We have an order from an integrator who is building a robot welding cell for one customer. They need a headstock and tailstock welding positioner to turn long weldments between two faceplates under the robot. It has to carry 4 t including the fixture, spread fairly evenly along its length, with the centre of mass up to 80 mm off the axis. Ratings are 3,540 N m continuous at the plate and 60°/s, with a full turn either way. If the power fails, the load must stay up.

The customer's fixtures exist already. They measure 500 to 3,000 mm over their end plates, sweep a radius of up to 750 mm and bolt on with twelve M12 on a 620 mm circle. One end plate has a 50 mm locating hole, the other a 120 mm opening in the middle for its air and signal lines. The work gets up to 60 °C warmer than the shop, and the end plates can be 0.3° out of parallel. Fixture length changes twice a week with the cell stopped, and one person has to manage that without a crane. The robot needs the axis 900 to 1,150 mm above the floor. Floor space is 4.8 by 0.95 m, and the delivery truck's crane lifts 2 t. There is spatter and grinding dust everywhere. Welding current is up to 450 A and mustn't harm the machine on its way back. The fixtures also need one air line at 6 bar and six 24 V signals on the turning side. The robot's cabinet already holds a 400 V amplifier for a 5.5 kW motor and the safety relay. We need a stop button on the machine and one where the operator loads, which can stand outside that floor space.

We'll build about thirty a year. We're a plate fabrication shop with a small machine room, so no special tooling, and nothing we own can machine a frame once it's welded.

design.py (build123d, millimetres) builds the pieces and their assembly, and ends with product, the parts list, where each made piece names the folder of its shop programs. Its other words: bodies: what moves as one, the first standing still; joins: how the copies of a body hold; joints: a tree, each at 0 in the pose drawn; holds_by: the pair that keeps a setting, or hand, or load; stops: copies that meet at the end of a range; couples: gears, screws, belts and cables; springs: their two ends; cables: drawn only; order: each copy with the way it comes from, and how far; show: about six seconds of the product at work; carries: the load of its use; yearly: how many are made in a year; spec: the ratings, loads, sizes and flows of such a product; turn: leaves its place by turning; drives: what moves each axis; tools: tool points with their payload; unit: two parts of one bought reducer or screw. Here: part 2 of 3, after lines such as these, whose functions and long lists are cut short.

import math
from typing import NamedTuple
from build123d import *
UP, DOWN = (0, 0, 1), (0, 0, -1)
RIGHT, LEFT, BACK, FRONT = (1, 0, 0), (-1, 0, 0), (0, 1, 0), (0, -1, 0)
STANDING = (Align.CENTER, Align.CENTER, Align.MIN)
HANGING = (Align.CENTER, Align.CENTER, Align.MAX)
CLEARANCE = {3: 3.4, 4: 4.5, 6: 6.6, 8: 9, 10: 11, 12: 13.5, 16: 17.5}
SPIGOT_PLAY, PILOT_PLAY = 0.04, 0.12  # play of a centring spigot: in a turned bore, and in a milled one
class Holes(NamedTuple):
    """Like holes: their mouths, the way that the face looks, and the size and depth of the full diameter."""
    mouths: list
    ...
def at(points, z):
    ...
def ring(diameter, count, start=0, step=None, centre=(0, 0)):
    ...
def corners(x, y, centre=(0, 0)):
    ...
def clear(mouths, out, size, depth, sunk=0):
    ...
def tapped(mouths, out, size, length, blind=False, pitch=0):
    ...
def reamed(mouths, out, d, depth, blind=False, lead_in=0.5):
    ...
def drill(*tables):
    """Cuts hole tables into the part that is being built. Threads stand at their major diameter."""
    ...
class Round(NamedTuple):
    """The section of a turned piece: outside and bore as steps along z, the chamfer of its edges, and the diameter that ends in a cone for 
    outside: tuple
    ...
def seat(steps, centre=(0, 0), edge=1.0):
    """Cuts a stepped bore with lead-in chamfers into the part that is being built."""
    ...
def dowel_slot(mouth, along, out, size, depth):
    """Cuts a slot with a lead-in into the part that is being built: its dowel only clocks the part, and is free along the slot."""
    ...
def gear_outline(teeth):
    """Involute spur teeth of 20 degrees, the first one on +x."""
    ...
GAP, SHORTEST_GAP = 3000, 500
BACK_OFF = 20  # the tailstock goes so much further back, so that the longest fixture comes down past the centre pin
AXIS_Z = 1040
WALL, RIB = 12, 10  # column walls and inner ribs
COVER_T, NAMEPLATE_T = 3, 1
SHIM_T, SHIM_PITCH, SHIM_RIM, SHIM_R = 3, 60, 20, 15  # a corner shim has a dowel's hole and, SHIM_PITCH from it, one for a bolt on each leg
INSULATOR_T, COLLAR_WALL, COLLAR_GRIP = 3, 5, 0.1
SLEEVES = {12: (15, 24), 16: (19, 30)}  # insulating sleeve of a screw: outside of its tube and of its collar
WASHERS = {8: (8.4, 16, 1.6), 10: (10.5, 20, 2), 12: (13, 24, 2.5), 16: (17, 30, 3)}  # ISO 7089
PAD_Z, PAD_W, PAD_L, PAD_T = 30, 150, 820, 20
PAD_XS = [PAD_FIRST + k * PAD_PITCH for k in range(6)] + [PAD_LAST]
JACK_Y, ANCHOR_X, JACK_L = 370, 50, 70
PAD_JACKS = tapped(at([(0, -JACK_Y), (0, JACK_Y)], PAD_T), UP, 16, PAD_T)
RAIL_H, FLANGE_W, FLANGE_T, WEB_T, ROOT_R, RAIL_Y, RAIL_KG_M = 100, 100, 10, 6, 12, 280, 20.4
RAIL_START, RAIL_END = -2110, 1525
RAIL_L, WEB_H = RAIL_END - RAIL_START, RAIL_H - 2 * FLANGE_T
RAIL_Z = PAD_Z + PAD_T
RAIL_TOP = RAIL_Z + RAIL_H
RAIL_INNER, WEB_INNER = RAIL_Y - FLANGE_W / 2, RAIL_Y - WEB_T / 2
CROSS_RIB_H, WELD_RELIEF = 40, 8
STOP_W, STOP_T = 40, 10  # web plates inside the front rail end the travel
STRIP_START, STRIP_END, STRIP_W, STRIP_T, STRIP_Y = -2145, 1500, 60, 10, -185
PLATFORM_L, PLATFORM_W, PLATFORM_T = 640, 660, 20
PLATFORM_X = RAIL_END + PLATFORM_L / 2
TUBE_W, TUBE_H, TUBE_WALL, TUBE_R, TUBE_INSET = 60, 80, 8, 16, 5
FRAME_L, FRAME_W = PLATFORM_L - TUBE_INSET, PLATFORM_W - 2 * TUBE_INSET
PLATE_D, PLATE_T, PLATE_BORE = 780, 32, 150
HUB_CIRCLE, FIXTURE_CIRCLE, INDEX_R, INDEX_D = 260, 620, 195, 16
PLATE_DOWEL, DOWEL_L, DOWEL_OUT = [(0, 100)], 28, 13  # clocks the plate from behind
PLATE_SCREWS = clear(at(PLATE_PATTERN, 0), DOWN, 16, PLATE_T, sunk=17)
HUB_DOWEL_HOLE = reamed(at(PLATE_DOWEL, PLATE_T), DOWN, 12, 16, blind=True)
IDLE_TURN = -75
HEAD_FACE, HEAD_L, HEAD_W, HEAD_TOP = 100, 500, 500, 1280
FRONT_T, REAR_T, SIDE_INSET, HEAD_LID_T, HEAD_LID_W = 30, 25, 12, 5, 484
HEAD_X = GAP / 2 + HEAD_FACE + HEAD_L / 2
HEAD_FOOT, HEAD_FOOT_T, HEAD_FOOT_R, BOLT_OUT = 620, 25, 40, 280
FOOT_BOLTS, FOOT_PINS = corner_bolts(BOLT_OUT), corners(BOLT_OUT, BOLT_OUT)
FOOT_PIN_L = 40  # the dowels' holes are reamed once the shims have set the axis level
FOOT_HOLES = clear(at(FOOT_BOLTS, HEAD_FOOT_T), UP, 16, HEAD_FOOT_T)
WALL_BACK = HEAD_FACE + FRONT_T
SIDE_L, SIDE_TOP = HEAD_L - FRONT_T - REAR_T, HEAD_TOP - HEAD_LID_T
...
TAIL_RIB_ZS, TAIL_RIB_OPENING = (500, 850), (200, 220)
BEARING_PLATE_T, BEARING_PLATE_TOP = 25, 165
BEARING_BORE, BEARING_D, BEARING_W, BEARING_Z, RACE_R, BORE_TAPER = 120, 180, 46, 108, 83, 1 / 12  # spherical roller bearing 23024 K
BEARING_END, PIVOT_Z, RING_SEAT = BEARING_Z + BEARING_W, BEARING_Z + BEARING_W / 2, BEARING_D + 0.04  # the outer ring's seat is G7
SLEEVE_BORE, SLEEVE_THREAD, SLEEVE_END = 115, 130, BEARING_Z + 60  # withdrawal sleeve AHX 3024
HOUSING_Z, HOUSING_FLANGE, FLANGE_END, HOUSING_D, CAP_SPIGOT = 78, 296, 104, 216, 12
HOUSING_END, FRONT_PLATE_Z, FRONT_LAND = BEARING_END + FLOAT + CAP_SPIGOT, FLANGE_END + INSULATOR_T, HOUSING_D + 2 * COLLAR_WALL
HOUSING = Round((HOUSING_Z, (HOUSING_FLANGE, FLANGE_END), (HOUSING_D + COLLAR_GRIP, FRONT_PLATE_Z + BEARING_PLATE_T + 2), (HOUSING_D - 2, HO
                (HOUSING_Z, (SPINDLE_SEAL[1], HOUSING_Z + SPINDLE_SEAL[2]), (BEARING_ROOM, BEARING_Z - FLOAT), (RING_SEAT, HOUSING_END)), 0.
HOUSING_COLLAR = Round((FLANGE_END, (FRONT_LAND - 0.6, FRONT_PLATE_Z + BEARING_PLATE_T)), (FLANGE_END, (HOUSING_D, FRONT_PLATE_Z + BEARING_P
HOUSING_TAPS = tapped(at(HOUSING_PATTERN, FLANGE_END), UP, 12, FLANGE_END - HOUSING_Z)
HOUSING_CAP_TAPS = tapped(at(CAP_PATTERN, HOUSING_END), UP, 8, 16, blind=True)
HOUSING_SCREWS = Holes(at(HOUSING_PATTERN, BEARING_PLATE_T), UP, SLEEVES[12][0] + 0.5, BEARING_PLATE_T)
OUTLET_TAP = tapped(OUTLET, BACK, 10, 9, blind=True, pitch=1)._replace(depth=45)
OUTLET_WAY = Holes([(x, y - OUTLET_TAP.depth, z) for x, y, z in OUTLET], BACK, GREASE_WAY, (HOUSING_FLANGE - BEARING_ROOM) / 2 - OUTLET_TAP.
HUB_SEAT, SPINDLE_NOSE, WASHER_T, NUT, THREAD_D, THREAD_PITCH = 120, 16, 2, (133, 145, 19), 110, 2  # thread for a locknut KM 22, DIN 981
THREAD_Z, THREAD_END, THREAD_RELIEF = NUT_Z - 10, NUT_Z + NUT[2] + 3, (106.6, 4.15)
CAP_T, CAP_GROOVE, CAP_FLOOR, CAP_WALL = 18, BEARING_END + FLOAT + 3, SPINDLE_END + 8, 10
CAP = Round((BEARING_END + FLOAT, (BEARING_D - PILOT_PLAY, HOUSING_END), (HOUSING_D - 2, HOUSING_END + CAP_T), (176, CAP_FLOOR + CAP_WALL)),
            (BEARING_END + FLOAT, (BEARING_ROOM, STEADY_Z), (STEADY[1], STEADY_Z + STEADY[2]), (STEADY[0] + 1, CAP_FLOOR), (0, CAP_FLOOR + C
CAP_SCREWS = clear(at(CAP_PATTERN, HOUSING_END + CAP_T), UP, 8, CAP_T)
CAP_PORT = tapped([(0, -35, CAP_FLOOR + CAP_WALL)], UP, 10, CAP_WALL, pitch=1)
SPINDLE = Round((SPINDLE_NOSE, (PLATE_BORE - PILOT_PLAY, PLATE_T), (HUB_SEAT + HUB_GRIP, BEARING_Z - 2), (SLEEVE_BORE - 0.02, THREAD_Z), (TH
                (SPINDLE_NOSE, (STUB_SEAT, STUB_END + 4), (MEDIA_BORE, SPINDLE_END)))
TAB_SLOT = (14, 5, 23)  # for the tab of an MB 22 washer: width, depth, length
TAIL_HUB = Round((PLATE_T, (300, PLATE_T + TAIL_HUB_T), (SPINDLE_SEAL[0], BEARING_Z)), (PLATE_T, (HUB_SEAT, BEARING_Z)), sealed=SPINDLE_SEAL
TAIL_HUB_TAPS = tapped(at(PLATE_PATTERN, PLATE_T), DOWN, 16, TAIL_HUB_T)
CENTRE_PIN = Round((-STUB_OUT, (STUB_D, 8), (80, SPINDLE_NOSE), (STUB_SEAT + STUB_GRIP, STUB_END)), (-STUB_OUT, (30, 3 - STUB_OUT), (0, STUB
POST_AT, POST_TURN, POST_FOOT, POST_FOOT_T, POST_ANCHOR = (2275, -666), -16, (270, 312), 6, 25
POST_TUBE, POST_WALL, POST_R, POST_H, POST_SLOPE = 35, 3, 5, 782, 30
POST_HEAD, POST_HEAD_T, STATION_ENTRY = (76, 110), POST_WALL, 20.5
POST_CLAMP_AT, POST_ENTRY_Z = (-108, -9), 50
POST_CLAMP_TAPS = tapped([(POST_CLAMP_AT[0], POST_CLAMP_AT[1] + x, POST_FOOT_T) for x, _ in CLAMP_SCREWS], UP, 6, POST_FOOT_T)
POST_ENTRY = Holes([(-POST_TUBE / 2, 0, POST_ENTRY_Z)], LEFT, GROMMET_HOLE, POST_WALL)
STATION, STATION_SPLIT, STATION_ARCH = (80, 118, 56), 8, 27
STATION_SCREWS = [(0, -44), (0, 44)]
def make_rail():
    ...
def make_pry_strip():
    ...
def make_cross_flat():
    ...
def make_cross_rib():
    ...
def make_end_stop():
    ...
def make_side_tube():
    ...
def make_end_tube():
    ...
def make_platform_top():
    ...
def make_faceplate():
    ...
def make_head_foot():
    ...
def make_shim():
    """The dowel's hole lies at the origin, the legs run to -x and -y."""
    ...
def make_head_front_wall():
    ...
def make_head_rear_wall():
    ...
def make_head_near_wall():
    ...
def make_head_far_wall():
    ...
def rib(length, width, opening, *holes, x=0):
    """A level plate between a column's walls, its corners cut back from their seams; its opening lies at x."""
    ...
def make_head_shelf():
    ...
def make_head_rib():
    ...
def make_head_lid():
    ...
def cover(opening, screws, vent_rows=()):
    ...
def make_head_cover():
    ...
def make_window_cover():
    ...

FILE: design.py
def turned(shape, *holes):
    with BuildPart() as part:
        revolve(shape.section(), Axis.Z)
        drill(*holes)
    return part.part


def groove(diameter, z, width, depth):
    """Cuts a groove round a shaft of the part that is being built."""
    corners_of = [(diameter / 2 - depth, 0, z), (diameter / 2 + 1, 0, z), (diameter / 2 + 1, 0, z + width), (diameter / 2 - depth, 0, z + width)]
    revolve(Face(Wire.make_polygon(corners_of)), Axis.Z, mode=Mode.SUBTRACT)


def make_index_boss():
    return turned(BOSS)


def make_guard_ring():
    with BuildPart() as part:
        with BuildSketch(Plane.XY.offset(GUARD_Z)):
            Circle(GUARD_D / 2)
            Circle(GUARD_D / 2 - GUARD_T, mode=Mode.SUBTRACT)
        extrude(amount=HEAD_FACE - GUARD_Z)
    return part.part


def make_index_bush():
    return turned(BUSH)


def make_index_pin():
    return turned(INDEX_PIN)


def make_pin_knob():
    return turned(KNOB, PIN_EYE)


def make_magnet():
    with BuildPart() as part:
        Cylinder(INDEX_D / 2, MAGNET_L, align=STANDING)
    return part.part


# ================================================================ drive
def make_reducer_plate():
    with BuildPart() as part:
        with BuildSketch(Plane.XY.offset(SEAT_Z)):
            RectangleRounded(REDUCER_D, REDUCER_D, SEAT_CORNER)
        extrude(amount=SEAT_T)
        seat(PLATE_SEAT)
        with Locations((0, 0, REDUCER_FACE)):
            Cylinder(REDUCER_SEAT / 2, SPOT_FACE, align=STANDING, mode=Mode.SUBTRACT)
        drill(REDUCER_TAPS, SEAT_TAPS, SEAT_PIN_HOLES, INLET_TAP, INLET_WAY)
    return part.part


def make_drive_hub():
    return turned(HUB, HUB_TAPS, HUB_SCREWS, HUB_TUBE_TAPS, HUB_DOWEL_HOLE, HUB_OUTPUT_DOWEL)


def insulator(outside, bore, screws, dowels=()):
    with BuildPart() as part:
        with BuildSketch():
            Circle(outside / 2)
            Circle(bore / 2, mode=Mode.SUBTRACT)
            with Locations(*[p[:2] for p in screws.mouths]):
                Circle(screws.d / 2, mode=Mode.SUBTRACT)
            for place in dowels:
                with Locations(place):
                    Circle(CLEARANCE[12] / 2, mode=Mode.SUBTRACT)
        extrude(amount=INSULATOR_T)
    return part.part


def make_hub_insulator():
    return insulator(*HUB_INSULATOR, HUB_SCREWS, OUTPUT_DOWEL)


def make_hub_collar():
    return turned(HUB_COLLAR)


def make_drive_tube():
    with BuildPart() as part:
        revolve(DRIVE_TUBE.section(), Axis.Z)
        groove(DRIVE_TUBE_D, TUBE_GROOVE, O_GROOVE_W, O_GROOVE_DEPTH)
        drill(TUBE_SCREWS, TUBE_MEDIA_TAPS, TUBE_DISC_TAPS)
    return part.part


def make_media_plate():
    with BuildPart() as part:
        with BuildSketch():
            Circle(MEDIA_D / 2)
            with Locations(*MEDIA_PATTERN):
                Circle(CLEARANCE[6] / 2, mode=Mode.SUBTRACT)
        extrude(amount=CONNECTOR_T)
        drill(MEDIA_TAPS)
    return part.part


def make_gear_wheel():
    with BuildPart() as part:
        extrude(gear_outline(WHEEL_TEETH).moved(Pos(0, 0, WHEEL_Z)), WHEEL_W, dir=UP)
        seat(WHEEL.bore, edge=WHEEL.edge)
        drill(WHEEL_SCREWS, WHEEL_WINDOWS)
        dowel_slot((*WHEEL_DOWEL[0], WHEEL_Z), BACK, DOWN, WHEEL_SLOT, WHEEL_W)
    return part.part


def make_pinion():
    with BuildPart() as part:
        extrude(gear_outline(PINION_TEETH).moved(Pos(0, 0, TEETH_Z)), TEETH_W, dir=UP)
        revolve(PINION._replace(bore=()).section(), Axis.Z)
        seat(PINION.bore, edge=PINION.edge)
        with Locations((0, 0, PINION_Z)):
            Box(KEYWAY_TOP, KEY[0], SHAFT_L, align=(Align.MIN, Align.CENTER, Align.MIN), mode=Mode.SUBTRACT)
    return part.part


def case_outline():
    with BuildSketch() as outline:
        Circle(CASE_D / 2)
        with Locations(MOTOR_AT):
            RectangleRounded(CASE_LOBE, CASE_LOBE, 20)
        fillet([v for v in outline.vertices() if abs(math.hypot(v.X, v.Y) - CASE_D / 2) < 0.01 and abs(abs(v.X) - CASE_LOBE / 2) < 0.01], 20)
    return outline.sketch


def make_gear_case():
    with BuildPart() as part:
        extrude(case_outline().moved(Pos(0, 0, REDUCER_BACK)), CASE_BACK - REDUCER_BACK, dir=UP)
        with BuildSketch(Plane.XY.offset(REDUCER_BACK)):
            Circle(CASE_ROOM / 2)
        extrude(amount=CASE_FLOOR - REDUCER_BACK, mode=Mode.SUBTRACT)
        with Locations((0, 0, CASE_FLOOR)):
            Cylinder(HEAD_ROOM / 2, HEAD_ROOM_FLOOR - CASE_FLOOR, align=STANDING, mode=Mode.SUBTRACT)
        for steps, centre in ((CASE_TUBE_SEAT, (0, 0)), (CASE_MOTOR_SEAT, MOTOR_AT)):
            with Locations((*centre, steps[0])):
                Cylinder(steps[1][0] / 2, CASE_BACK - steps[0], align=STANDING, mode=Mode.SUBTRACT)
            with Locations((*centre, CASE_BACK)):
                Cylinder(steps[2][0] / 2, CASE_BACK - steps[1][1], align=HANGING, mode=Mode.SUBTRACT)
                Cone(steps[2][0] / 2, steps[2][0] / 2 + 1, 1, align=HANGING, mode=Mode.SUBTRACT)
        with BuildSketch(Plane.XY.offset(CASE_BACK)), Locations(MOTOR_AT):
            Circle((MOTOR_RING + O_RING_CORD + O_GROOVE_W) / 2)
            Circle((MOTOR_RING + O_RING_CORD - O_GROOVE_W) / 2, mode=Mode.SUBTRACT)
        extrude(amount=-O_GROOVE_DEPTH, mode=Mode.SUBTRACT)
        drill(CASE_SCREWS, CASE_DOWEL_HOLES, CASE_MOTOR_TAPS, CASE_SMALL_TAPS, CASE_STANDOFF_TAPS, CASE_PORTS)
        dowel_slot((*CASE_DOWELS[1], REDUCER_BACK), RIGHT, DOWN, CASE_SLOT, CASE_SLOT_DEPTH)
    return part.part


def holder_outline():
    with BuildSketch() as outline, Locations((HOLDER_X, 0)):
        RectangleRounded(HOLDER_END - HOLDER_START, HOLDER_W, HOLDER_R)
    return outline.sketch


def make_brush_holder():
    """The axis lies at the origin; the channel for brush and spring runs out along +x."""
    with BuildPart() as part:
        extrude(holder_outline(), HOLDER_H, dir=UP)
        with BuildSketch(Plane.XY.offset(HOLDER_FLOOR)):
            RectangleRounded(2 * (SPRING_X + SPRING_FITTED), BRUSH_W + BRUSH_PLAY, CHANNEL_R)
        extrude(amount=HOLDER_H, mode=Mode.SUBTRACT)
        drill(HOLDER_SCREWS)
    return part.part


def make_brush_lid():
    with BuildPart() as part:
        with BuildSketch():
            add(holder_outline())
            with Locations((PIGTAIL_SLOT_X, 0)):
                SlotOverall(*PIGTAIL_SLOT, mode=Mode.SUBTRACT)
            with Locations(*HOLDER_PATTERN):
                Circle(CLEARANCE[6] / 2, mode=Mode.SUBTRACT)
        extrude(amount=BRUSH_LID_T)
    return part.part


def make_brush_spring():
    with BuildPart() as part:
        Cylinder(SPRING_D / 2, SPRING_FITTED, align=STANDING)
        Cylinder(SPRING_D / 2 - SPRING_WIRE, SPRING_FITTED, align=STANDING, mode=Mode.SUBTRACT)
    return part.part


def make_earth_disc():
    return turned(DISC, DISC_SCREWS, DISC_MARK, DISC_UNION_TAPS)


def make_switch_bracket():
    with BuildPart() as part:
        with BuildSketch(Plane.YZ) as angle:
            Rectangle(BRACKET_FOOT, BRACKET_T, align=Align.MIN)
            Rectangle(BRACKET_T, BRACKET_ARM, align=Align.MIN)
            fillet(angle.vertices().sort_by_distance((BRACKET_T, BRACKET_T, 0))[0], BRACKET_R)
            fillet(angle.vertices().sort_by_distance((0, 0, 0))[0], BRACKET_R + BRACKET_T)
        extrude(amount=BRACKET_W / 2, both=True)
        drill(clear(at(BRACKET_SCREWS, BRACKET_T), UP, 6, BRACKET_T), BRACKET_EYE, BRACKET_PIN_HOLE)
    return part.part


def make_connector_plate():
    with BuildPart() as part:
        with BuildSketch():
            RectangleRounded(*CONNECTOR_PLATE, 10)
            with Locations(*CONNECTOR_SCREWS):
                Circle(7 / 2, mode=Mode.SUBTRACT)
        extrude(amount=CONNECTOR_T)
        drill(*CONNECTOR_TAPS)
    return part.part


def make_interface_board():
    with BuildPart() as part:
        with BuildSketch():
            Rectangle(*BOARD)
            with Locations(*BOARD_HOLES):
                Circle(3.2 / 2, mode=Mode.SUBTRACT)
        extrude(amount=BOARD_T)
        for y, poles, pitch in TERMINALS.values():
            with Locations((TERMINAL_X, y, BOARD_T)):
                Box(poles * pitch, TERMINAL_W, TERMINAL_H, align=STANDING)
        with Locations(*at(RELAY_PLACES, BOARD_T)):
            Box(*RELAY_BODY, align=STANDING)
    return part.part


# ================================================================ tailstock
def make_tail_foot():
    with BuildPart() as part:
        with BuildSketch():
            RectangleRounded(*TAIL_FOOT, TAIL_FOOT_R)
            with GridLocations(0, 2 * LUG_Y, 1, 2):
                SlotCenterToCenter(2 * LUG_X, LUG_W)
            with Locations(*FOOT_SLOTS):
                SlotCenterToCenter(SHOE_SLOT, CLEARANCE[10], rotation=90, mode=Mode.SUBTRACT)
        extrude(amount=TAIL_FOOT_T)
        drill(LUG_HOLES)
    return part.part


def make_tail_side_wall():
    with BuildPart() as part:
        with Locations((0, (TAIL_Z + TAIL_WALL_TOP) / 2)):
            Box(TAIL_L, TAIL_WALL_TOP - TAIL_Z, WALL, align=STANDING)
        drill(TAIL_LID_TAPS, TAIL_SPARE_HOLES)
    return part.part


def make_tail_front_wall():
    with BuildPart() as part:
        with BuildSketch():
            with Locations((0, (TAIL_Z + TAIL_WALL_TOP) / 2 - AXIS_Z)):
                Rectangle(TAIL_INSIDE, TAIL_WALL_TOP - TAIL_Z)
            Circle(TAIL_HUB_OPENING / 2, mode=Mode.SUBTRACT)
        extrude(amount=WALL)
    return part.part


def make_tail_rear_wall():
    with BuildPart() as part:
        with BuildSketch():
            with Locations((0, (TAIL_Z + TAIL_WALL_TOP) / 2 - AXIS_Z)):
                Rectangle(TAIL_INSIDE, TAIL_WALL_TOP - TAIL_Z)
            RectangleRounded(*TAIL_OPENING, 30, mode=Mode.SUBTRACT)
        extrude(amount=WALL)
        drill(TAIL_COVER_TAPS)
    return part.part


def make_tail_rib():
    return rib(TAIL_L - 2 * WALL, TAIL_INSIDE, TAIL_RIB_OPENING)


def make_front_bearing_plate():
    bottom = TAIL_RIB_ZS[1] + RIB - AXIS_Z
    with BuildPart() as part:
        with BuildSketch() as plate:
            with Locations((0, (bottom + BEARING_PLATE_TOP) / 2)):
                Rectangle(TAIL_INSIDE, BEARING_PLATE_TOP - bottom)
            chamfer(plate.vertices().group_by(Axis.Y)[0], 2 * WELD_RELIEF)
            Circle(FRONT_LAND / 2, mode=Mode.SUBTRACT)
        extrude(amount=BEARING_PLATE_T)
        drill(HOUSING_SCREWS)
    return part.part


def make_tail_lid():
    """It overhangs the sides and the back, and ends flush behind the faceplate."""
    with BuildPart() as part:
        with BuildSketch(), Locations((-TAIL_LID_LAP / 2, 0)):
            RectangleRounded(TAIL_L + TAIL_LID_LAP, TAIL_W + 2 * TAIL_LID_LAP, 3)
        extrude(amount=TAIL_LID_T)
        drill(TAIL_LID_HOLES)
    return part.part


def make_tail_cover():
    return cover(TAIL_OPENING, TAIL_COVER_SCREWS)


def make_clamp_bar():
    with BuildPart() as part:
        Box(*CLAMP_BAR, align=STANDING)
        drill(BAR_TAPS)
    return part.part


def make_guide_shoe():
    """The bed's middle lies at y = 0, the rail's top at z = 0."""
    with BuildPart() as part:
        with BuildSketch(Plane.YZ), Locations((SHOE_INNER, 0)):
            Rectangle(SHOE_OUTER - SHOE_INNER, SHOE_LIP, align=Align.MIN)
            Rectangle(RAIL_INNER - GUIDE_PLAY - SHOE_INNER, SHOE_NOSE, align=(Align.MIN, Align.MAX))
        extrude(amount=SHOE_L / 2, both=True)
        chamfer(part.edges().filter_by(Axis.Z).group_by(Axis.Y)[-1], SHOE_CORNER)
        drill(SHOE_TAPS)
    return part.part


def make_shoe_shim():
    """Its open slots let it slide in from the side, with the screws only slackened."""
    with BuildPart() as part:
        with BuildSketch() as leaf:
            with Locations((0, (SHOE_INNER + SHOE_OUTER) / 2)):
                Rectangle(SHOE_L, SHOE_OUTER - SHOE_INNER)
            chamfer(leaf.vertices().group_by(Axis.Y)[-1], SHOE_CORNER)
            fillet(leaf.vertices(), 2)
            with Locations(*[(x, SHOE_INNER) for x, _ in SHOE_SCREWS]):
                SlotCenterToCenter(2 * (SHOE_SCREW_Y - SHOE_INNER), CLEARANCE[10], rotation=90, mode=Mode.SUBTRACT)
        extrude(amount=SHOE_SHIM_T)
    return part.part


def make_bearing_housing():
    return turned(HOUSING, HOUSING_TAPS, HOUSING_CAP_TAPS, OUTLET_TAP, OUTLET_WAY)


def make_housing_insulator():
    return insulator(HOUSING_FLANGE, FRONT_LAND, HOUSING_SCREWS)


def make_housing_collar():
    return turned(HOUSING_COLLAR)

def make_bearing_cap():
    with BuildPart() as part:
        revolve(CAP.section(), Axis.Z)
        groove(BEARING_D, CAP_GROOVE, O_GROOVE_W, O_GROOVE_DEPTH)
        drill(CAP_SCREWS, CAP_PORT)
    return part.part


def make_spindle():
    width, depth, length = TAB_SLOT
    with BuildPart() as part:
        revolve(SPINDLE.section(), Axis.Z)
        groove(THREAD_D, THREAD_Z, THREAD_RELIEF[1], (THREAD_D - THREAD_RELIEF[0]) / 2)
        with BuildSketch(Plane((0, THREAD_D / 2 - depth, THREAD_END), x_dir=UP, z_dir=BACK)):
            SlotCenterToCenter(2 * length, width)
        extrude(amount=2 * depth, mode=Mode.SUBTRACT)
    return part.part


def make_tail_hub():
    return turned(TAIL_HUB, TAIL_HUB_TAPS, HUB_DOWEL_HOLE)


def make_centre_pin():
    return turned(CENTRE_PIN)


# ================================================================ button post
def make_post_foot():
    with BuildPart() as part:
        with BuildSketch():
            RectangleRounded(*POST_FOOT, 3)
            with Locations(*corners(POST_FOOT[0] / 2 - POST_ANCHOR, POST_FOOT[1] / 2 - POST_ANCHOR)):
                Circle(9 / 2, mode=Mode.SUBTRACT)
        extrude(amount=POST_FOOT_T)
        drill(POST_CLAMP_TAPS)
    return part.part


def make_post_tube():
    with BuildPart() as part:
        with BuildSketch():
            RectangleRounded(POST_TUBE, POST_TUBE, POST_R)
            RectangleRounded(POST_TUBE - 2 * POST_WALL, POST_TUBE - 2 * POST_WALL, POST_R - POST_WALL, mode=Mode.SUBTRACT)
        extrude(amount=POST_H + POST_TUBE)
        split(bisect_by=Plane(Location((0, 0, POST_H), (0, POST_SLOPE, 0))), keep=Keep.BOTTOM)
        drill(POST_ENTRY)
    return part.part


def make_post_head():
    with BuildPart() as part:
        with BuildSketch():
            RectangleRounded(*POST_HEAD, 6)
            Circle(GROMMET_HOLE / 2, mode=Mode.SUBTRACT)
            with Locations(*STATION_SCREWS):
                Circle(CLEARANCE[4] / 2, mode=Mode.SUBTRACT)
        extrude(amount=POST_HEAD_T)
    return part.part


# ================================================================ bought units
PILOT_Z, OUTPUT_END, INPUT_START = REDUCER_FACE - 7, REDUCER_BACK - 7, HUB_SPIGOT_END + 4
MAIN_RACE, INPUT_RACE = (REDUCER_FACE + 21, REDUCER_BACK - 20), (REDUCER_FACE + 41, REDUCER_BACK - 25)
SHAFT_TAP, STANDOFF_TAP = tapped([(0, 0, -SHAFT_L)], DOWN, 12, 28, blind=True), tapped([(0, 0, STANDOFF_H)], UP, 8, 16, blind=True)
MOTOR_PLUGS = {"motor": (70, 34, 124), "brake": (MOTOR_BODY + 22, 20, 112), "encoder": (MOTOR_BRAKE + 20, 22, 84)}  # along the motor, across, reach


def make_reducer_case():
    with BuildPart() as part:
        revolve(Round((PILOT_Z, (REDUCER_PILOT, REDUCER_FACE), (REDUCER_D, REDUCER_BACK)),
                      (PILOT_Z, (OUTPUT_D + 0.1, MAIN_RACE[0]), (340.1, MAIN_RACE[1]), (OUTPUT_D + 0.1, REDUCER_BACK))).section(), Axis.Z)
        drill(REDUCER_HOLES, CASE_TAPS, reamed(at(CASE_DOWELS, REDUCER_BACK), UP, 12, 16, blind=True))
    return part.part


def make_reducer_output():
    return turned(Round((OUTPUT_FACE, (OUTPUT_D, MAIN_RACE[0] + 0.05), (340, MAIN_RACE[1] - 0.05), (OUTPUT_D, OUTPUT_END)),
                        (OUTPUT_FACE, (OUTPUT_BORE, INPUT_RACE[0]), (146.1, INPUT_RACE[1]), (OUTPUT_BORE, OUTPUT_END))),
                  OUTPUT_TAPS, reamed(at(OUTPUT_DOWEL, OUTPUT_FACE), DOWN, 12, 16, blind=True))


def make_reducer_input():
    return turned(Round((INPUT_START, (OUTPUT_BORE - 0.1, INPUT_RACE[0] + 0.05), (146, INPUT_RACE[1] - 0.05), (OUTPUT_BORE - 0.1, WHEEL_Z), (WHEEL_BORE - SPIGOT_PLAY, WHEEL_Z + 10)),
                        (INPUT_START, (90, WHEEL_Z + 10))),
                  INPUT_TAPS, reamed(at(WHEEL_DOWEL, WHEEL_Z), UP, 8, 14, blind=True))


def motor_plug(name):
    z, d, reach = MOTOR_PLUGS[name]
    with Locations(Plane((0, -reach, z), z_dir=BACK)):
        Cylinder(d / 2, reach - 50 if name == "encoder" else reach - 75, align=STANDING)


def make_motor_stator():
    with BuildPart() as part:
        with BuildSketch():
            RectangleRounded(MOTOR_FRAME, MOTOR_FRAME, MOTOR_R)
        extrude(amount=MOTOR_FLANGE)
        with BuildSketch(Plane.XY.offset(MOTOR_FLANGE)):
            RegularPolygon(MOTOR_FRAME / 2 - 2, 8, major_radius=False, rotation=22.5)
        extrude(amount=MOTOR_BODY - MOTOR_FLANGE)
        Cylinder(MOTOR_PILOT / 2, 3, align=HANGING)
        motor_plug("motor")
        seat((-3, (40.1, 24), (96, 112), (40.1, MOTOR_BODY)), edge=0.3)
        drill(clear(at(MOTOR_PATTERN, MOTOR_FLANGE), UP, 12, MOTOR_FLANGE))
    return part.part


def make_motor_rotor():
    with BuildPart() as part:
        revolve(Round((-SHAFT_L, (SHAFT_D, -SHAFT_SHOULDER), (40, 24.05), (95, 111.95), (40, MOTOR_BRAKE - 2), (12, MOTOR_BRAKE + 25)), edge=0.5).section(), Axis.Z)
        with BuildSketch(Plane((SHAFT_D / 2 - 5, 0, KEY_Z + KEY[2] / 2 - CASE_BACK), x_dir=UP, z_dir=RIGHT)):
            SlotOverall(KEY[2], KEY[0])
        extrude(amount=KEY[1], mode=Mode.SUBTRACT)
        drill(SHAFT_TAP)
    return part.part


def make_motor_brake():
    with BuildPart() as part:
        revolve(Round((MOTOR_BODY, (164, MOTOR_BRAKE)), (MOTOR_BODY, (40.2, MOTOR_BRAKE)), 2).section(), Axis.Z)
        motor_plug("brake")
    return part.part


def make_motor_encoder():
    with BuildPart() as part:
        revolve(Round((MOTOR_BRAKE, (110, MOTOR_END)), (MOTOR_BRAKE, (12.2, MOTOR_BRAKE + 28), (0, MOTOR_END)), 3).section(), Axis.Z)
        motor_plug("encoder")
    return part.part


def make_motor_key():
    with BuildPart() as part:
        with BuildSketch(Plane((SHAFT_D / 2 - 5, 0, KEY_Z + KEY[2] / 2), x_dir=UP, z_dir=RIGHT)):
            SlotOverall(KEY[2], KEY[0])
        extrude(amount=KEY[1])
    return part.part


def revolved(points):
    with BuildPart() as part:
        with BuildSketch(Plane.XZ):
            with BuildLine():
                Polyline(*points, close=True)
            make_face()
        revolve(axis=Axis.Z)
    return part.part


def make_shaft_seal(bore, outside, width):
    """DIN 3760 A, its closed side on z = 0."""
    r, big = bore / 2, outside / 2
    return revolved([(r + 1, 0), (big, 0), (big, width), (big - 2, width), (big - 2, 2), (r + 3, 2), (r + 3, 0.8 * width), (r, 0.8 * width), (r, 0.6 * width), (r + 1, 0.4 * width)])


def make_bearing_ring():
    """The outer ring; the centre of its spherical race lies at the origin."""
    with BuildPart() as part:
        Cylinder(BEARING_D / 2, BEARING_W)
        chamfer(part.edges().filter_by(GeomType.CIRCLE), 2)
        Sphere(RACE_R, mode=Mode.SUBTRACT)
    return part.part


def taper_radius(z):
    """Of the bearing's bore, z from its middle."""
    return (BEARING_BORE + (z + BEARING_W / 2) * BORE_TAPER) / 2


def make_bearing_core():
    half = BEARING_W / 2
    with BuildPart() as part:
        Sphere(RACE_R - 0.03)
        Cylinder(RACE_R + 1, BEARING_W - 6, mode=Mode.INTERSECT)
        Cylinder(69, BEARING_W)
        Cone(taper_radius(-half), taper_radius(half), BEARING_W, mode=Mode.SUBTRACT)
    return part.part


def make_withdrawal_sleeve():
    tip, neck, end = 2 - BEARING_W / 2, BEARING_W / 2 + 1, SLEEVE_END - PIVOT_Z
    return revolved([(SLEEVE_BORE / 2, tip), (taper_radius(tip), tip), (taper_radius(neck), neck), (SLEEVE_THREAD / 2, neck), (SLEEVE_THREAD / 2, end), (SLEEVE_BORE / 2, end)])


def make_locknut():
    face, outside, width = NUT
    with BuildPart() as part:
        revolve(Round((0, (face, 3), (outside, width)), (0, (THREAD_D, width))).section(), Axis.Z)
        with PolarLocations(outside / 2, 4):
            Box(10, 12, width, align=STANDING, mode=Mode.SUBTRACT)
    return part.part


def make_tab_washer():
    with BuildPart() as part:
        with BuildSketch():
            Circle(NUT[0] / 2)
            with PolarLocations(NUT[0] / 2 + 2, 19):
                Rectangle(16, 11)
            Circle((THREAD_D + 0.4) / 2, mode=Mode.SUBTRACT)
            with Locations((0, THREAD_D / 2 - 1)):
                Rectangle(TAB_SLOT[0] - 0.5, 7)
        extrude(amount=WASHER_T)
    return part.part


def make_insulating_sleeve(size, length):
    """Its collar stands on z = 0, its tube points to -z."""
    bore, (tube, collar) = size / 2 + 0.2, SLEEVES[size]
    return revolved([(bore, -length), (tube / 2, -length), (tube / 2, 0), (collar / 2, 0), (collar / 2, INSULATOR_T), (bore, INSULATOR_T)])


def make_earth_brush():
    """Bedded to the disc, whose axis lies at the origin."""
    with BuildPart() as part:
        with BuildSketch():
            Rectangle(SPRING_X, BRUSH_W, align=(Align.MIN, Align.CENTER))
            Circle(DISC_D / 2, mode=Mode.SUBTRACT)
        extrude(amount=BRUSH_W)
    return part.part


def make_standoff():
    with BuildPart() as part:
        hexagon(STANDOFF_D - 5, STANDOFF_H / 3, STANDOFF_H / 3)
        Cylinder(STANDOFF_D / 2 - 4, STANDOFF_H, align=STANDING)
        Cylinder(4, 13, align=HANGING)
        drill(STANDOFF_TAP)
    return part.part


def make_union_rotor():
    race = UNION_Z + UNION_L / 2
    return turned(Round((DISC_END - UNION_PILOT, (DISC_BORE - PILOT_PLAY, DISC_END), (UNION_FLANGE, DISC_END + UNION_FLANGE_T), (UNION_SHAFT, race - 10),
                         (UNION_SHAFT + 10, race + 10), (UNION_SHAFT, UNION_Z + UNION_L - 10)), edge=0.5),
                  clear(at(UNION_PATTERN, DISC_END + UNION_FLANGE_T), UP, 6, UNION_FLANGE_T))


def make_union_stator():
    race, end = UNION_Z + UNION_L / 2, UNION_Z + UNION_L
    with BuildPart() as part:
        revolve(Round((UNION_Z, (UNION_D, end)), (UNION_Z, (UNION_SHAFT + 0.1, race - 10.05), (UNION_SHAFT + 10.1, race + 10.05), (UNION_SHAFT + 0.1, end - 9), (0, end)), 0.5).section(), Axis.Z)
        with Locations(Plane((0, UNION_D / 2 - 2, TORQUE_PIN_Z), z_dir=BACK)):
            Cylinder(TORQUE_PIN / 2, BRACKET_Y + 14 - UNION_D / 2, align=STANDING)
    return part.part


def make_terminal_box():
    """It stands on z = 0, its glands toward +x."""
    length, width, height = TERMINAL_BOX
    with BuildPart() as part:
        with BuildSketch():
            RectangleRounded(length, width, 8)
        extrude(amount=height)
        with BuildSketch(Plane.XY.offset(TERMINAL_WALL)):
            RectangleRounded(length - 2 * TERMINAL_WALL, width - 2 * TERMINAL_WALL, 4)
            with Locations(*TERMINAL_LID_SCREWS):
                Rectangle(14, 14, mode=Mode.SUBTRACT)
        extrude(amount=height, mode=Mode.SUBTRACT)
        with BuildSketch():
            RectangleRounded(length - 20, width + 2 * TERMINAL_FLANGE, 6)
        extrude(amount=TERMINAL_WALL)
        with Locations(*BOARD_HOLES):
            Cylinder(5, BOARD_BOSS_Z, align=STANDING)
        for name, d in LEADS.items():
            with Locations(Plane((length / 2, TERMINALS[name][0], GLAND_Z), z_dir=RIGHT)):
                hexagon(19, 0, 4)
                Cylinder(9, GLAND_L, align=STANDING)
                Cylinder(d / 2, 2 * GLAND_L, mode=Mode.SUBTRACT)
        drill(*TERMINAL_BOX_TAPS, clear(at(TERMINAL_BOX_SCREWS, TERMINAL_WALL), UP, 6, TERMINAL_WALL))
    return part.part


def make_terminal_lid():
    with BuildPart() as part:
        with BuildSketch():
            RectangleRounded(*TERMINAL_BOX[:2], 8)
        extrude(amount=TERMINAL_LID_T)
        chamfer(part.edges().group_by(Axis.Z)[-1], 2)
        drill(clear(at(TERMINAL_LID_SCREWS, TERMINAL_LID_T), UP, 4, TERMINAL_LID_T))
    return part.part


def make_o_ring(bore):
    with BuildPart() as part:
        Torus((bore + O_RING_CORD) / 2, O_RING_CORD / 2)
    return part.part


def hexagon(across, z, height):
    with Locations((0, 0, z)):
        add(Solid.extrude(Face(Wire.make_polygon(ring(across / math.cos(math.pi / 6), 6))), (0, 0, height)))


def key_socket(across, top, depth):
    add(Solid.extrude(Face(Wire.make_polygon(at(ring(across / math.cos(math.pi / 6), 6), top))), (0, 0, -depth)), mode=Mode.SUBTRACT)


def make_cap_screw(d, length):
    head, key = {3: (5.5, 2.5), 4: (7, 3), 6: (10, 5), 8: (13, 6), 10: (16, 8), 12: (18, 10), 16: (24, 14)}[d]
    with BuildPart() as part:
        Cylinder(head / 2, d, align=STANDING)
        chamfer(part.edges().sort_by(Axis.Z)[-1], d / 12)
        Cylinder(d / 2, length, align=HANGING)
        key_socket(key, d, 0.55 * d)
    return part.part


def make_button_screw(d, length):
    head, height, key = {3: (5.7, 1.65, 2), 6: (10.5, 3.3, 4)}[d]
    with BuildPart() as part:
        Cylinder(head / 2, height, align=STANDING)
        fillet(part.edges().sort_by(Axis.Z)[-1], 0.8 * height)
        Cylinder(d / 2, length, align=HANGING)
        key_socket(key, height, 0.6 * height)
    return part.part


def make_countersunk_screw(length):
    with BuildPart() as part:
        Cone(3, 6.72, 3.72, align=HANGING)
        Cylinder(3, length, align=HANGING)
        key_socket(4, 0, 2.5)
    return part.part


def make_hex_bolt(length, d=16):
    across, height = {12: (18, 7.5), 16: (24, 10)}[d]
    with BuildPart() as part:
        hexagon(across, 0, height)
        Cylinder(d / 2, length, align=HANGING)
    return part.part


def make_nut(d, across, height):
    with BuildPart() as part:
        hexagon(across, 0, height)
        Cylinder(d / 2, height, align=STANDING, mode=Mode.SUBTRACT)
    return part.part


def make_washer(bore, outside, thick):
    return revolved([(bore / 2, 0), (outside / 2, 0), (outside / 2, thick), (bore / 2, thick)])


def make_dowel(d, length):
    return turned(Round((0, (d, length)), edge=d / 10))


def make_grease_nipple():
    with BuildPart() as part:
        hexagon(11, 0, 4)
        Cylinder(5, 6, align=HANGING)
        Cylinder(2.5, 9, align=STANDING)
        with Locations((0, 0, 9.5)):
            Sphere(3.25)
    return part.part


def make_relief_valve():
    with BuildPart() as part:
        hexagon(11, 0, 6)
        Cylinder(5, 6, align=HANGING)
        Cylinder(4, 11, align=STANDING)
    return part.part


def make_grease_plug():
    with BuildPart() as part:
        Cylinder(5, 8, align=HANGING)
        key_socket(5, 0, 4)
    return part.part


def make_socket(name):
    """A panel socket: its coupling end stands on z = 0, its thread and the lead's sleeve point to -z."""
    _, thread, across, length = SOCKETS[name]
    with BuildPart() as part:
        hexagon(across, 0, 6)
        Cylinder(across / 2 - 1, length, align=STANDING)
        Cylinder(thread / 2, 10, align=HANGING)
        Cylinder(thread / 2 - 2, CONNECTOR_T + SOCKET_H, align=HANGING)
        with Locations((0, 0, length)):
            Cylinder(across / 2 - 4, length / 2, align=HANGING, mode=Mode.SUBTRACT)
    return part.part


def make_spacer():
    with BuildPart() as part:
        hexagon(5.5, 0, SPACER_H)
        Cylinder(1.5, 6, align=HANGING)
        drill(tapped([(0, 0, SPACER_H)], UP, 3, 7, blind=True))
    return part.part


def make_lug(hole, width, length, barrel):
    """A tube lug lying on z = 0, its barrel along +y."""
    thick = barrel / 4
    with BuildPart() as part:
        with BuildSketch():
            with Locations((0, width / 4)):
                RectangleRounded(width, 1.5 * width, width / 3)
            Circle(hole / 2, mode=Mode.SUBTRACT)
        extrude(amount=thick)
        with Locations(Plane((0, width - 2, barrel / 2), z_dir=BACK)):
            Cylinder(barrel / 2, length - width + 2, align=STANDING)
    return part.part


def make_zero_switch():
    """Inductive switch M12 x 1 with its lock nut, which stands on z = 0."""
    with BuildPart() as part:
        with Locations((0, 0, SWITCH_TAIL)):
            Cylinder(6, SWITCH_L, align=HANGING)
        hexagon(17, 0, 4)
    return part.part


def make_pin_switch():
    with BuildPart() as part:
        Box(*PIN_SWITCH, align=STANDING)
        fillet(part.edges().filter_by(Axis.Z), 4)
        chamfer(part.edges().group_by(Axis.Z)[-1], 1.5)
        drill(clear(at(SWITCH_SCREWS, PIN_SWITCH[2]), UP, 4, PIN_SWITCH[2], sunk=4))
    return part.part


def make_pipe_clamp():
    """DIN 3015 body for 16 mm, its bore along y."""
    with BuildPart() as part:
        with BuildSketch():
            RectangleRounded(*CLAMP[:2], 9)
        extrude(amount=CLAMP[2])
        chamfer(part.edges().group_by(Axis.Z)[-1], 2)
        with Locations((0, 0, CLAMP[2] / 2)):
            Cylinder((INDEX_D + 0.2) / 2, CLAMP[1], rotation=(90, 0, 0), mode=Mode.SUBTRACT)
        drill(clear(at(CLAMP_SCREWS, CLAMP[2]), UP, 6, CLAMP[2], sunk=CLAMP_SUNK))
    return part.part


def make_grommet(hole, panel, bore):
    """The panel's outer face lies on z = 0."""
    bore, r = bore / 2, hole / 2
    return revolved([(bore, 3), (r + 2, 3), (r + 3, 0), (r, 0), (r, -panel), (r + 1, -panel), (r, -panel - 2), (bore, -panel - 2)])


BUTTONS = [(BUTTON_FIRST + k * BUTTON_PITCH, BUTTON_Y) for k in range(5)]
BUTTON_HOLE, LEGEND_T, GLAND_L = 22.3, 1, 24


def make_button_box():
    with BuildPart() as part:
        Box(*BOX, align=STANDING)
        fillet(part.edges().filter_by(Axis.Z), 6)
        chamfer(part.edges().group_by(Axis.Z)[-1], 2)
        with Locations((0, 0, 3)):
            Box(BOX[0] - 30, BOX[1] - 6, BOX[2] - 6, align=STANDING, mode=Mode.SUBTRACT)
        drill(Holes(at(BUTTONS, BOX[2]), UP, BUTTON_HOLE, 4), clear(at(BOX_SCREWS, BOX[2]), UP, 4, BOX[2], sunk=20),
              Holes([(BOX[0] / 2, 0, BOX[2] / 2)], RIGHT, 16, 16))
    return part.part


def make_switch_bush():
    """Pushed in from inside the column, its flange on z = 0."""
    bore, r = SWITCH_CABLE / 2 + 0.1, SWITCH_HOLE / 2 + 0.2
    return revolved([(bore, 2), (r + 2, 2), (r + 2, 0), (r, 0), (r, 2 - WALL), (r - 1, 1 - WALL), (bore, 1 - WALL)])


def make_filter_mat():
    with BuildPart() as part:
        Box(*FILTER_MAT, align=STANDING)
    return part.part


def make_legend_strip():
    with BuildPart() as part:
        with BuildSketch():
            with Locations((BUTTON_FIRST + 1.5 * BUTTON_PITCH, 6)):
                Rectangle(4 * BUTTON_PITCH, 36)
            with Locations(*BUTTONS[:4]):
                Circle(BUTTON_HOLE / 2, mode=Mode.SUBTRACT)
        extrude(amount=LEGEND_T)
    return part.part


def make_stop_tag():
    with BuildPart() as part:
        with BuildSketch():
            with Locations((0, 6)):
                Rectangle(BUTTON_PITCH - 1, 42)
            Circle(BUTTON_HOLE / 2, mode=Mode.SUBTRACT)
        extrude(amount=LEGEND_T)
    return part.part


def make_button():
    """A 22 mm operator with its contact block."""
    return revolved([(0, -36), (11, -36), (11, 0), (13.5, 0), (13.5, 7), (12.5, 9), (10, 9), (10, 7), (9.5, 7), (9.5, 10), (0, 10)])


def make_stop_button():
    return revolved([(0, -36), (11, -36), (11, 0), (14, 0), (14, 12), (16, 22), (19.5, 27), (19.5, 32), (16, 36), (8, 38), (0, 38.5)])


def make_gland():
    with BuildPart() as part:
        hexagon(19, 0, 4)
        revolve(Round((-8, (16, 0), (15, 6), (21, 18), (16, GLAND_L))).section(), Axis.Z)
        Cylinder(BOX_CABLE / 2, 3 * GLAND_L, mode=Mode.SUBTRACT)
    return part.part


def station_body():
    with BuildPart() as part:
        Box(*STATION, align=STANDING)
        fillet(part.edges().filter_by(Axis.Z), 6)
        fillet(part.edges().group_by(Axis.Z)[-1], 5)
        with Locations((0, 0, 8)):
            Box(STATION[0] - 8, STATION[1] - 8, STATION[2] - 12, align=STANDING, mode=Mode.SUBTRACT)
    return part.part


def station_parting():
    """What lies under the joint of base and lid, which arches up at both ends."""
    with BuildSketch(Plane.XZ) as side:
        Rectangle(STATION[0] + 2, STATION_SPLIT + 1, align=(Align.CENTER, Align.MIN))
        with Locations((0, STATION_SPLIT - 2)):
            Circle(STATION_ARCH)
    return side.sketch


def make_station_base():
    with BuildPart() as part:
        add(station_body())
        extrude(station_parting(), STATION[1], both=True, mode=Mode.INTERSECT)
        drill(tapped(at(STATION_SCREWS, 0), DOWN, 4, 8), Holes([(0, 0, 0)], DOWN, STATION_ENTRY, 8))
    return part.part


STATION_BUTTONS = [(6, -34), (6, 10), (-20, 36)]


def make_station_lid():
    with BuildPart() as part:
        add(station_body())
        extrude(station_parting(), STATION[1], both=True, mode=Mode.SUBTRACT)
        drill(Holes(at(STATION_BUTTONS, STATION[2]), UP, BUTTON_HOLE, 5))
    return part.part


# ================================================================ places
def frame(origin, x_dir, z_dir):
    return Location(Plane(origin, x_dir=x_dir, z_dir=z_dir))


HEAD = frame((GAP / 2, 0, AXIS_Z), BACK, RIGHT)
TAIL = frame((-GAP / 2, 0, AXIS_Z), FRONT, LEFT)
IDLE = TAIL * Rot(0, 0, IDLE_TURN)
MOTOR_AXIS = HEAD * Pos(*MOTOR_AT)
MOTOR = MOTOR_AXIS * Pos(0, 0, CASE_BACK)
MESHED = Rot(0, 0, 90)  # a tooth of the pinion stands in a gap of the wheel
HEAD_BASE, TAIL_BASE = Pos(HEAD_X, 0, RAIL_TOP + SHIM_T), Pos(FOOT_X, 0, FOOT_Z)
NEAR_SIDE = frame((SIDE_X, -SIDE_Y, 0), RIGHT, FRONT)
HEAD_COVER = HEAD * Pos(0, HEAD_OPENING_Z - AXIS_Z, HEAD_FACE + HEAD_L)
WINDOW_COVER = NEAR_SIDE * Pos(*WINDOW_AT)
TAIL_COVER = TAIL * Pos(0, 0, TAIL_FACE + TAIL_L)
HEAD_LID, TAIL_LID = Pos(SIDE_X, 0, SIDE_TOP), Pos(TAIL_X, 0, TAIL_WALL_TOP)
SHELF = Pos(SIDE_X, 0, SHELF_Z + RIB)
REAR_WALL = HEAD * Pos(0, 0, WALL_BACK + SIDE_L)
CONNECTORS = REAR_WALL * Pos(0, PANEL_Z - AXIS_Z, REAR_T)
TERMINAL_PLACE = SHELF * Pos(*TERMINAL_BOX_AT)
BOARD_PLACE = TERMINAL_PLACE * Pos(0, 0, BOARD_BOSS_Z + SPACER_H)
MEDIA = HEAD * Pos(0, 0, TUBE_FLANGE - CONNECTOR_T)
BRACKET = HEAD * Pos(0, BRACKET_Y, CASE_BACK)
FLIP = Rot(180, 0, 0)
SHIMS = [base * Rot(0, 0, turn) * Pos(out, out) for base, out in ((Pos(HEAD_X, 0, RAIL_TOP), BOLT_OUT), (HEAD * Pos(0, 0, WALL_BACK), SEAT_BOLT)) for turn in range(0, 360, 90)]
SHOES = [Pos(FOOT_X + x, 0, RAIL_TOP) * Rot(0, 0, turn) for turn in (180, 0) for x in (-SHOE_X, SHOE_X)]
HOLDERS = [HEAD * Pos(0, 0, CASE_BACK) * Rot(0, 0, turn) for turn in (0, 180)]
BRUSH_SPRINGS = [p * frame((SPRING_X, 0, HOLDER_FLOOR + BRUSH_W / 2), BACK, RIGHT) for p in HOLDERS]
LEAD_LUG, RETURN_LUG, EARTH_LUG = (8.4, 24, 55, 16.5), (8.4, 20, 45, 14), (6.4, 11, 22, 6)
STANDOFFS = CASE_STANDOFF_TAPS.seats(HEAD)
LEAD_LUGS = [HEAD * Pos(x, y, CASE_BACK + STANDOFF_H) * Rot(0, 0, 180) for x, y in STANDOFF_PLACES]
PIGTAIL_LUGS = [p * Pos(0, 0, LEAD_LUG[3] / 4) * Rot(0, 0, 180) for p in LEAD_LUGS]
EARTH_LUGS = [CONNECTORS * Pos(*EARTH_STUD) * FLIP * Rot(0, 0, 180), SHELF * Pos(*COLUMN_STUD) * Rot(0, 0, 90)]
BEARING_PLATE = TAIL * Pos(0, 0, FRONT_PLATE_Z)
ZERO_SWITCH = BRACKET_EYE.seats(BRACKET)[0]
BOX_PLACE = NEAR_SIDE * Pos(*BOX_AT)
POST = Pos(*POST_AT) * Rot(0, 0, POST_TURN)
POST_TOP = POST * Pos(0, 0, POST_FOOT_T + POST_H) * Rot(0, POST_SLOPE, 0)
STATION_PLACE = POST_TOP * Pos(0, 0, POST_HEAD_T)
CLAMPS = [NEAR_SIDE * Pos(*CLAMP_AT), POST * Pos(*POST_CLAMP_AT, POST_FOOT_T) * Rot(0, 0, 90)]
STOWED = CLAMPS[0] * frame((0, CLAMP[1] / 2, CLAMP[2] / 2), RIGHT, BACK)
TRAVEL = GAP - SHORTEST_GAP
STOP_XS = [FOOT_X - LUG_X - CLAMP_BAR[0] / 2 - BACK_OFF - STOP_T, FOOT_X + LUG_X + CLAMP_BAR[0] / 2 + TRAVEL]
FRAME_CENTRE = Pos(RAIL_END + FRAME_L / 2, 0, RAIL_Z + TUBE_H / 2)


def socket_place(name):
    return CONNECTORS * Pos(*SOCKETS[name][0], CONNECTOR_T)


def each(shape, places):
    return [place * shape for place in places]


def spots(base, points, z):
    return [base * Pos(x, y, z) for x, y in points]


if __name__ == "__main__":
    faceplate, button, stop_button, stop_tag = make_faceplate(), make_button(), make_stop_button(), make_stop_tag()
    holder_screws = [p for holder in HOLDERS for p in HOLDER_SCREWS.seats(holder, BRUSH_LID_T)]
    jacks = [p for x in PAD_XS for p in PAD_JACKS.seats(Pos(x, 0, PAD_Z))]
    box_buttons, station_buttons = spots(BOX_PLACE, BUTTONS, BOX[2] + LEGEND_T), spots(STATION_PLACE, STATION_BUTTONS, STATION[2])
    assembly = Compound(children=[
        *each(make_cross_flat(), [Pos(x, 0, PAD_Z) for x in PAD_XS]),  # Cross flat
        *each(make_rail(), [Pos(RAIL_START + RAIL_L / 2, y, RAIL_Z + RAIL_H / 2) for y in (-RAIL_Y, RAIL_Y)]),  # Rail
        Pos(STRIP_START, STRIP_Y, RAIL_Z) * make_pry_strip(),  # Pry strip-1
        *each(make_cross_rib(), [frame((x - RIB / 2, 0, RAIL_Z), BACK, RIGHT) for x in PAD_XS[:5]]),  # Cross rib
        *each(make_end_stop(), [frame((x, -WEB_INNER, RAIL_Z + RAIL_H / 2), BACK, RIGHT) for x in STOP_XS]),  # End stop
        *each(make_side_tube(), [FRAME_CENTRE * Rot(0, 0, turn) * Pos(0, (FRAME_W - TUBE_W) / 2) for turn in (180, 0)]),  # Side tube
        *each(make_end_tube(), [FRAME_CENTRE * Rot(0, 0, turn) * Pos(0, (FRAME_L - TUBE_W) / 2) for turn in (90, -90)]),  # End tube
        Pos(PLATFORM_X, 0, RAIL_TOP - PLATFORM_T) * make_platform_top(),  # Platform top-1
        *each(make_hex_bolt(JACK_L), [p * Pos(0, 0, JACK_L - RAIL_Z) for p in jacks]),  # Levelling screw
        *each(make_nut(16, 24, 14.8), jacks),  # Levelling nut

        *each(make_shim(), SHIMS),  # Shim
        HEAD_BASE * make_head_foot(),  # Head foot-1
        HEAD * make_head_front_wall(),  # Head front wall-1
        REAR_WALL * make_head_rear_wall(),  # Head rear wall-1
        NEAR_SIDE * Pos(0, 0, -WALL) * make_head_near_wall(),  # Head near wall-1
        NEAR_SIDE * Pos(0, 0, -2 * SIDE_Y) * make_head_far_wall(),  # Head far wall-1

        Pos(SIDE_X, 0, SHELF_Z) * make_head_shelf(),  # Head shelf-1
        Pos(SIDE_X, 0, HEAD_RIB_Z) * make_head_rib(),  # Head rib-1
        HEAD * Pos(0, INDEX_R) * make_index_boss(),  # Index boss-1
        HEAD * make_guard_ring(),  # Guard ring-1
        HEAD * Pos(0, INDEX_R, BOSS_Z) * make_index_bush(),  # Index bush-1
        HEAD_LID * make_head_lid(),  # Head lid-1
        HEAD_COVER * make_head_cover(),  # Head cover-1
        *each(make_filter_mat(), spots(HEAD_COVER, [(0, y) for y in VENT_ROWS], -FILTER_MAT[2])),  # Filter mat
        WINDOW_COVER * make_window_cover(),  # Window cover-1
        *each(make_washer(*WASHERS[16]), FOOT_HOLES.seats(HEAD_BASE) + LUG_HOLES.seats(TAIL_BASE)),  # Washer
        *each(make_hex_bolt(50), FOOT_HOLES.seats(HEAD_BASE, WASHERS[16][2])),  # Foot bolt
        *each(make_dowel(12, FOOT_PIN_L), spots(HEAD_BASE, FOOT_PINS[::2], HEAD_FOOT_T - FOOT_PIN_L)),  # Foot dowel
        *each(make_countersunk_screw(20), HEAD_LID_HOLES.seats(HEAD_LID) + TAIL_LID_HOLES.seats(TAIL_LID)),  # Lid screw
        *each(make_button_screw(6, 12), spots(HEAD_COVER, HEAD_COVER_SCREWS, COVER_T) + spots(TAIL_COVER, TAIL_COVER_SCREWS, COVER_T) + spots(WINDOW_COVER, WINDOW_SCREWS, COVER_T)),  # Cover screw

        HEAD * make_reducer_plate(),  # Reducer plate-1
        *each(make_cap_screw(16, 45), SEAT_SCREWS.seats(HEAD)),  # Seat screw
        *each(make_dowel(12, SEAT_PIN_L), spots(HEAD, SEAT_PINS, HEAD_FACE)),  # Seat dowel
        HEAD * Pos(0, 0, HUB_SEAL_Z) * make_shaft_seal(*HUB_SEAL),  # Hub seal-1
        HEAD * make_reducer_case(),  # Reducer case-1
        HEAD * make_reducer_output(),  # Reducer output-1
        HEAD * make_reducer_input(),  # Reducer input-1
        *each(make_cap_screw(12, 80), REDUCER_HOLES.seats(HEAD)),  # Reducer screw
        HEAD * make_gear_wheel(),  # Gear wheel-1
        HEAD * Pos(*WHEEL_DOWEL[0], WHEEL_Z - DOWEL_OUT) * make_dowel(8, 40),  # Wheel dowel-1
        *each(make_cap_screw(8, 35), WHEEL_SCREWS.seats(HEAD)),  # Wheel screw
        HEAD * make_gear_case(),  # Gear case-1
        *each(make_cap_screw(10, 100), CASE_SCREWS.seats(HEAD)),  # Case screw
        HEAD * Pos(0, 0, CASE_BACK) * FLIP * make_shaft_seal(*TUBE_SEAL),  # Tube seal-1
        MOTOR_AXIS * Pos(0, 0, CASE_BACK - O_GROOVE_DEPTH / 2) * make_o_ring(MOTOR_RING),  # Motor O-ring-1
        MOTOR * make_motor_stator(),  # Motor stator-1
        MOTOR * MESHED * make_motor_rotor(),  # Motor rotor-1
        MOTOR * make_motor_brake(),  # Motor brake-1
        MOTOR * make_motor_encoder(),  # Motor encoder-1
        MOTOR_AXIS * MESHED * make_motor_key(),  # Motor key-1
        MOTOR_AXIS * MESHED * make_pinion(),  # Pinion-1
        MOTOR_AXIS * Pos(0, 0, PINION_Z) * FLIP * make_washer(*PINION_WASHER),  # Pinion washer-1
        MOTOR_AXIS * Pos(0, 0, PINION_Z - PINION_WASHER[2]) * FLIP * make_hex_bolt(25, 12),  # Pinion screw-1
        *each(make_cap_screw(12, 40), spots(MOTOR, MOTOR_PATTERN, MOTOR_FLANGE)),  # Motor screw
        *each(make_grease_nipple(), INLET_TAP.seats(HEAD) + CAP_PORT.seats(TAIL)),  # Grease nipple
        CASE_PORTS.seats(HEAD)[0] * make_grease_plug(),  # Grease plug-1
        *each(make_relief_valve(), [CASE_PORTS.seats(HEAD)[1], *OUTLET_TAP.seats(TAIL)]),  # Relief valve
        HEAD * make_drive_hub(),  # Drive hub-1
        HEAD * make_hub_collar(),  # Hub collar-1
        HEAD * Pos(0, 0, HUB_END) * make_hub_insulator(),  # Hub insulator-1
        *each(make_insulating_sleeve(16, HUB_SLEEVE_L), HUB_SCREWS.seats(HEAD)),  # Hub sleeve
        *each(make_washer(*WASHERS[16]), HUB_SCREWS.seats(HEAD, INSULATOR_T)),  # Hub washer
        *each(make_cap_screw(16, 130), HUB_SCREWS.seats(HEAD, INSULATOR_T + WASHERS[16][2])),  # Hub screw
        HEAD * Pos(*OUTPUT_DOWEL[0], HUB_END - DOWEL_OUT - 1) * make_dowel(12, CERAMIC_DOWEL_L),  # Ceramic dowel-1
        *each(make_dowel(12, DOWEL_L), spots(HEAD, PLATE_DOWEL, PLATE_T - DOWEL_OUT) + spots(IDLE, PLATE_DOWEL, PLATE_T - DOWEL_OUT)),  # Hub dowel
        *each(make_dowel(12, DOWEL_L), spots(HEAD, CASE_DOWELS, REDUCER_BACK + DOWEL_OUT - DOWEL_L)),  # Case dowel
        HEAD * make_drive_tube(),  # Drive tube-1
        HEAD * Pos(0, 0, TUBE_GROOVE + O_GROOVE_W / 2) * make_o_ring(75),  # Tube O-ring-1
        *each(make_cap_screw(8, 30), TUBE_SCREWS.seats(HEAD)),  # Tube screw
        MEDIA * make_media_plate(),  # Media plate-1
        *each(make_cap_screw(6, 16), [p * FLIP for p in spots(MEDIA, MEDIA_PATTERN, 0)]),  # Media screw
        *each(faceplate, [HEAD, IDLE]),  # Faceplate
        *each(make_cap_screw(16, 40), PLATE_SCREWS.seats(HEAD) + PLATE_SCREWS.seats(IDLE)),  # Plate screw

        *each(make_brush_holder(), HOLDERS),  # Brush holder
        *each(make_earth_brush(), [p * Pos(0, 0, HOLDER_FLOOR + BRUSH_PLAY / 2) for p in HOLDERS]),  # Earth brush
        *each(make_brush_spring(), BRUSH_SPRINGS),  # Brush spring
        *each(make_brush_lid(), [p * Pos(0, 0, HOLDER_H) for p in HOLDERS]),  # Brush lid
        *each(make_washer(*HOLDER_WASHER), holder_screws),  # Holder washer
        *each(make_cap_screw(6, 70), [p * Pos(0, 0, HOLDER_WASHER[2]) for p in holder_screws]),  # Holder screw
        *each(make_standoff(), STANDOFFS),  # Standoff
        *each(make_lug(*LEAD_LUG), LEAD_LUGS),  # Lead lug
        *each(make_lug(*RETURN_LUG), PIGTAIL_LUGS),  # Return lug
        *each(make_washer(*WASHERS[8]), [p * Pos(0, 0, RETURN_LUG[3] / 4) for p in PIGTAIL_LUGS]),  # Lug washer
        *each(make_cap_screw(8, 20), [p * Pos(0, 0, RETURN_LUG[3] / 4 + WASHERS[8][2]) for p in PIGTAIL_LUGS]),  # Lug screw
        HEAD * make_earth_disc(),  # Earth disc-1
        *each(make_countersunk_screw(30), DISC_SCREWS.seats(HEAD)),  # Disc screw
        HEAD * make_union_rotor(),  # Union rotor-1
        HEAD * make_union_stator(),  # Union stator-1
        *each(make_cap_screw(6, 20), DISC_UNION_TAPS.seats(HEAD, UNION_FLANGE_T)),  # Union screw
        BRACKET * make_switch_bracket(),  # Switch bracket-1
        BRACKET_PIN_HOLE.seats(BRACKET)[0] * make_grommet(GROMMET_HOLE, BRACKET_T, TORQUE_PIN),  # Torque bush-1
        *each(make_cap_screw(6, 16), spots(BRACKET, BRACKET_SCREWS, BRACKET_T)),  # Bracket screw
        ZERO_SWITCH * make_zero_switch(),  # Zero switch-1
        ZERO_SWITCH * Pos(0, 0, -BRACKET_T) * FLIP * make_nut(12, 18, 6),  # Switch nut-1

        CONNECTORS * make_connector_plate(),  # Connector plate-1
        *each(make_cap_screw(6, 16), spots(CONNECTORS, CONNECTOR_SCREWS, CONNECTOR_T)),  # Connector screw
        socket_place("motor") * make_socket("motor"),  # Motor socket-1
        socket_place("welding") * make_socket("welding"),  # Welding socket-1
        socket_place("encoder") * make_socket("encoder"),  # Encoder socket-1
        socket_place("control") * make_socket("control"),  # Control socket-1
        socket_place("post") * make_socket("post"),  # Post socket-1
        *each(make_socket("air"), [socket_place("air"), MEDIA * Pos(*MEDIA_PORTS[0]) * FLIP]),  # Air coupling
        *each(make_socket("fixture"), [socket_place("fixture"), MEDIA * Pos(*MEDIA_PORTS[1]) * FLIP]),  # Fixture socket
        BONDING_TAP.seats(REAR_WALL)[0] * make_washer(*WASHERS[10]),  # Bonding washer-1
        BONDING_TAP.seats(REAR_WALL, WASHERS[10][2])[0] * make_cap_screw(10, 20),  # Bonding screw-1
        TERMINAL_PLACE * make_terminal_box(),  # Terminal box-1
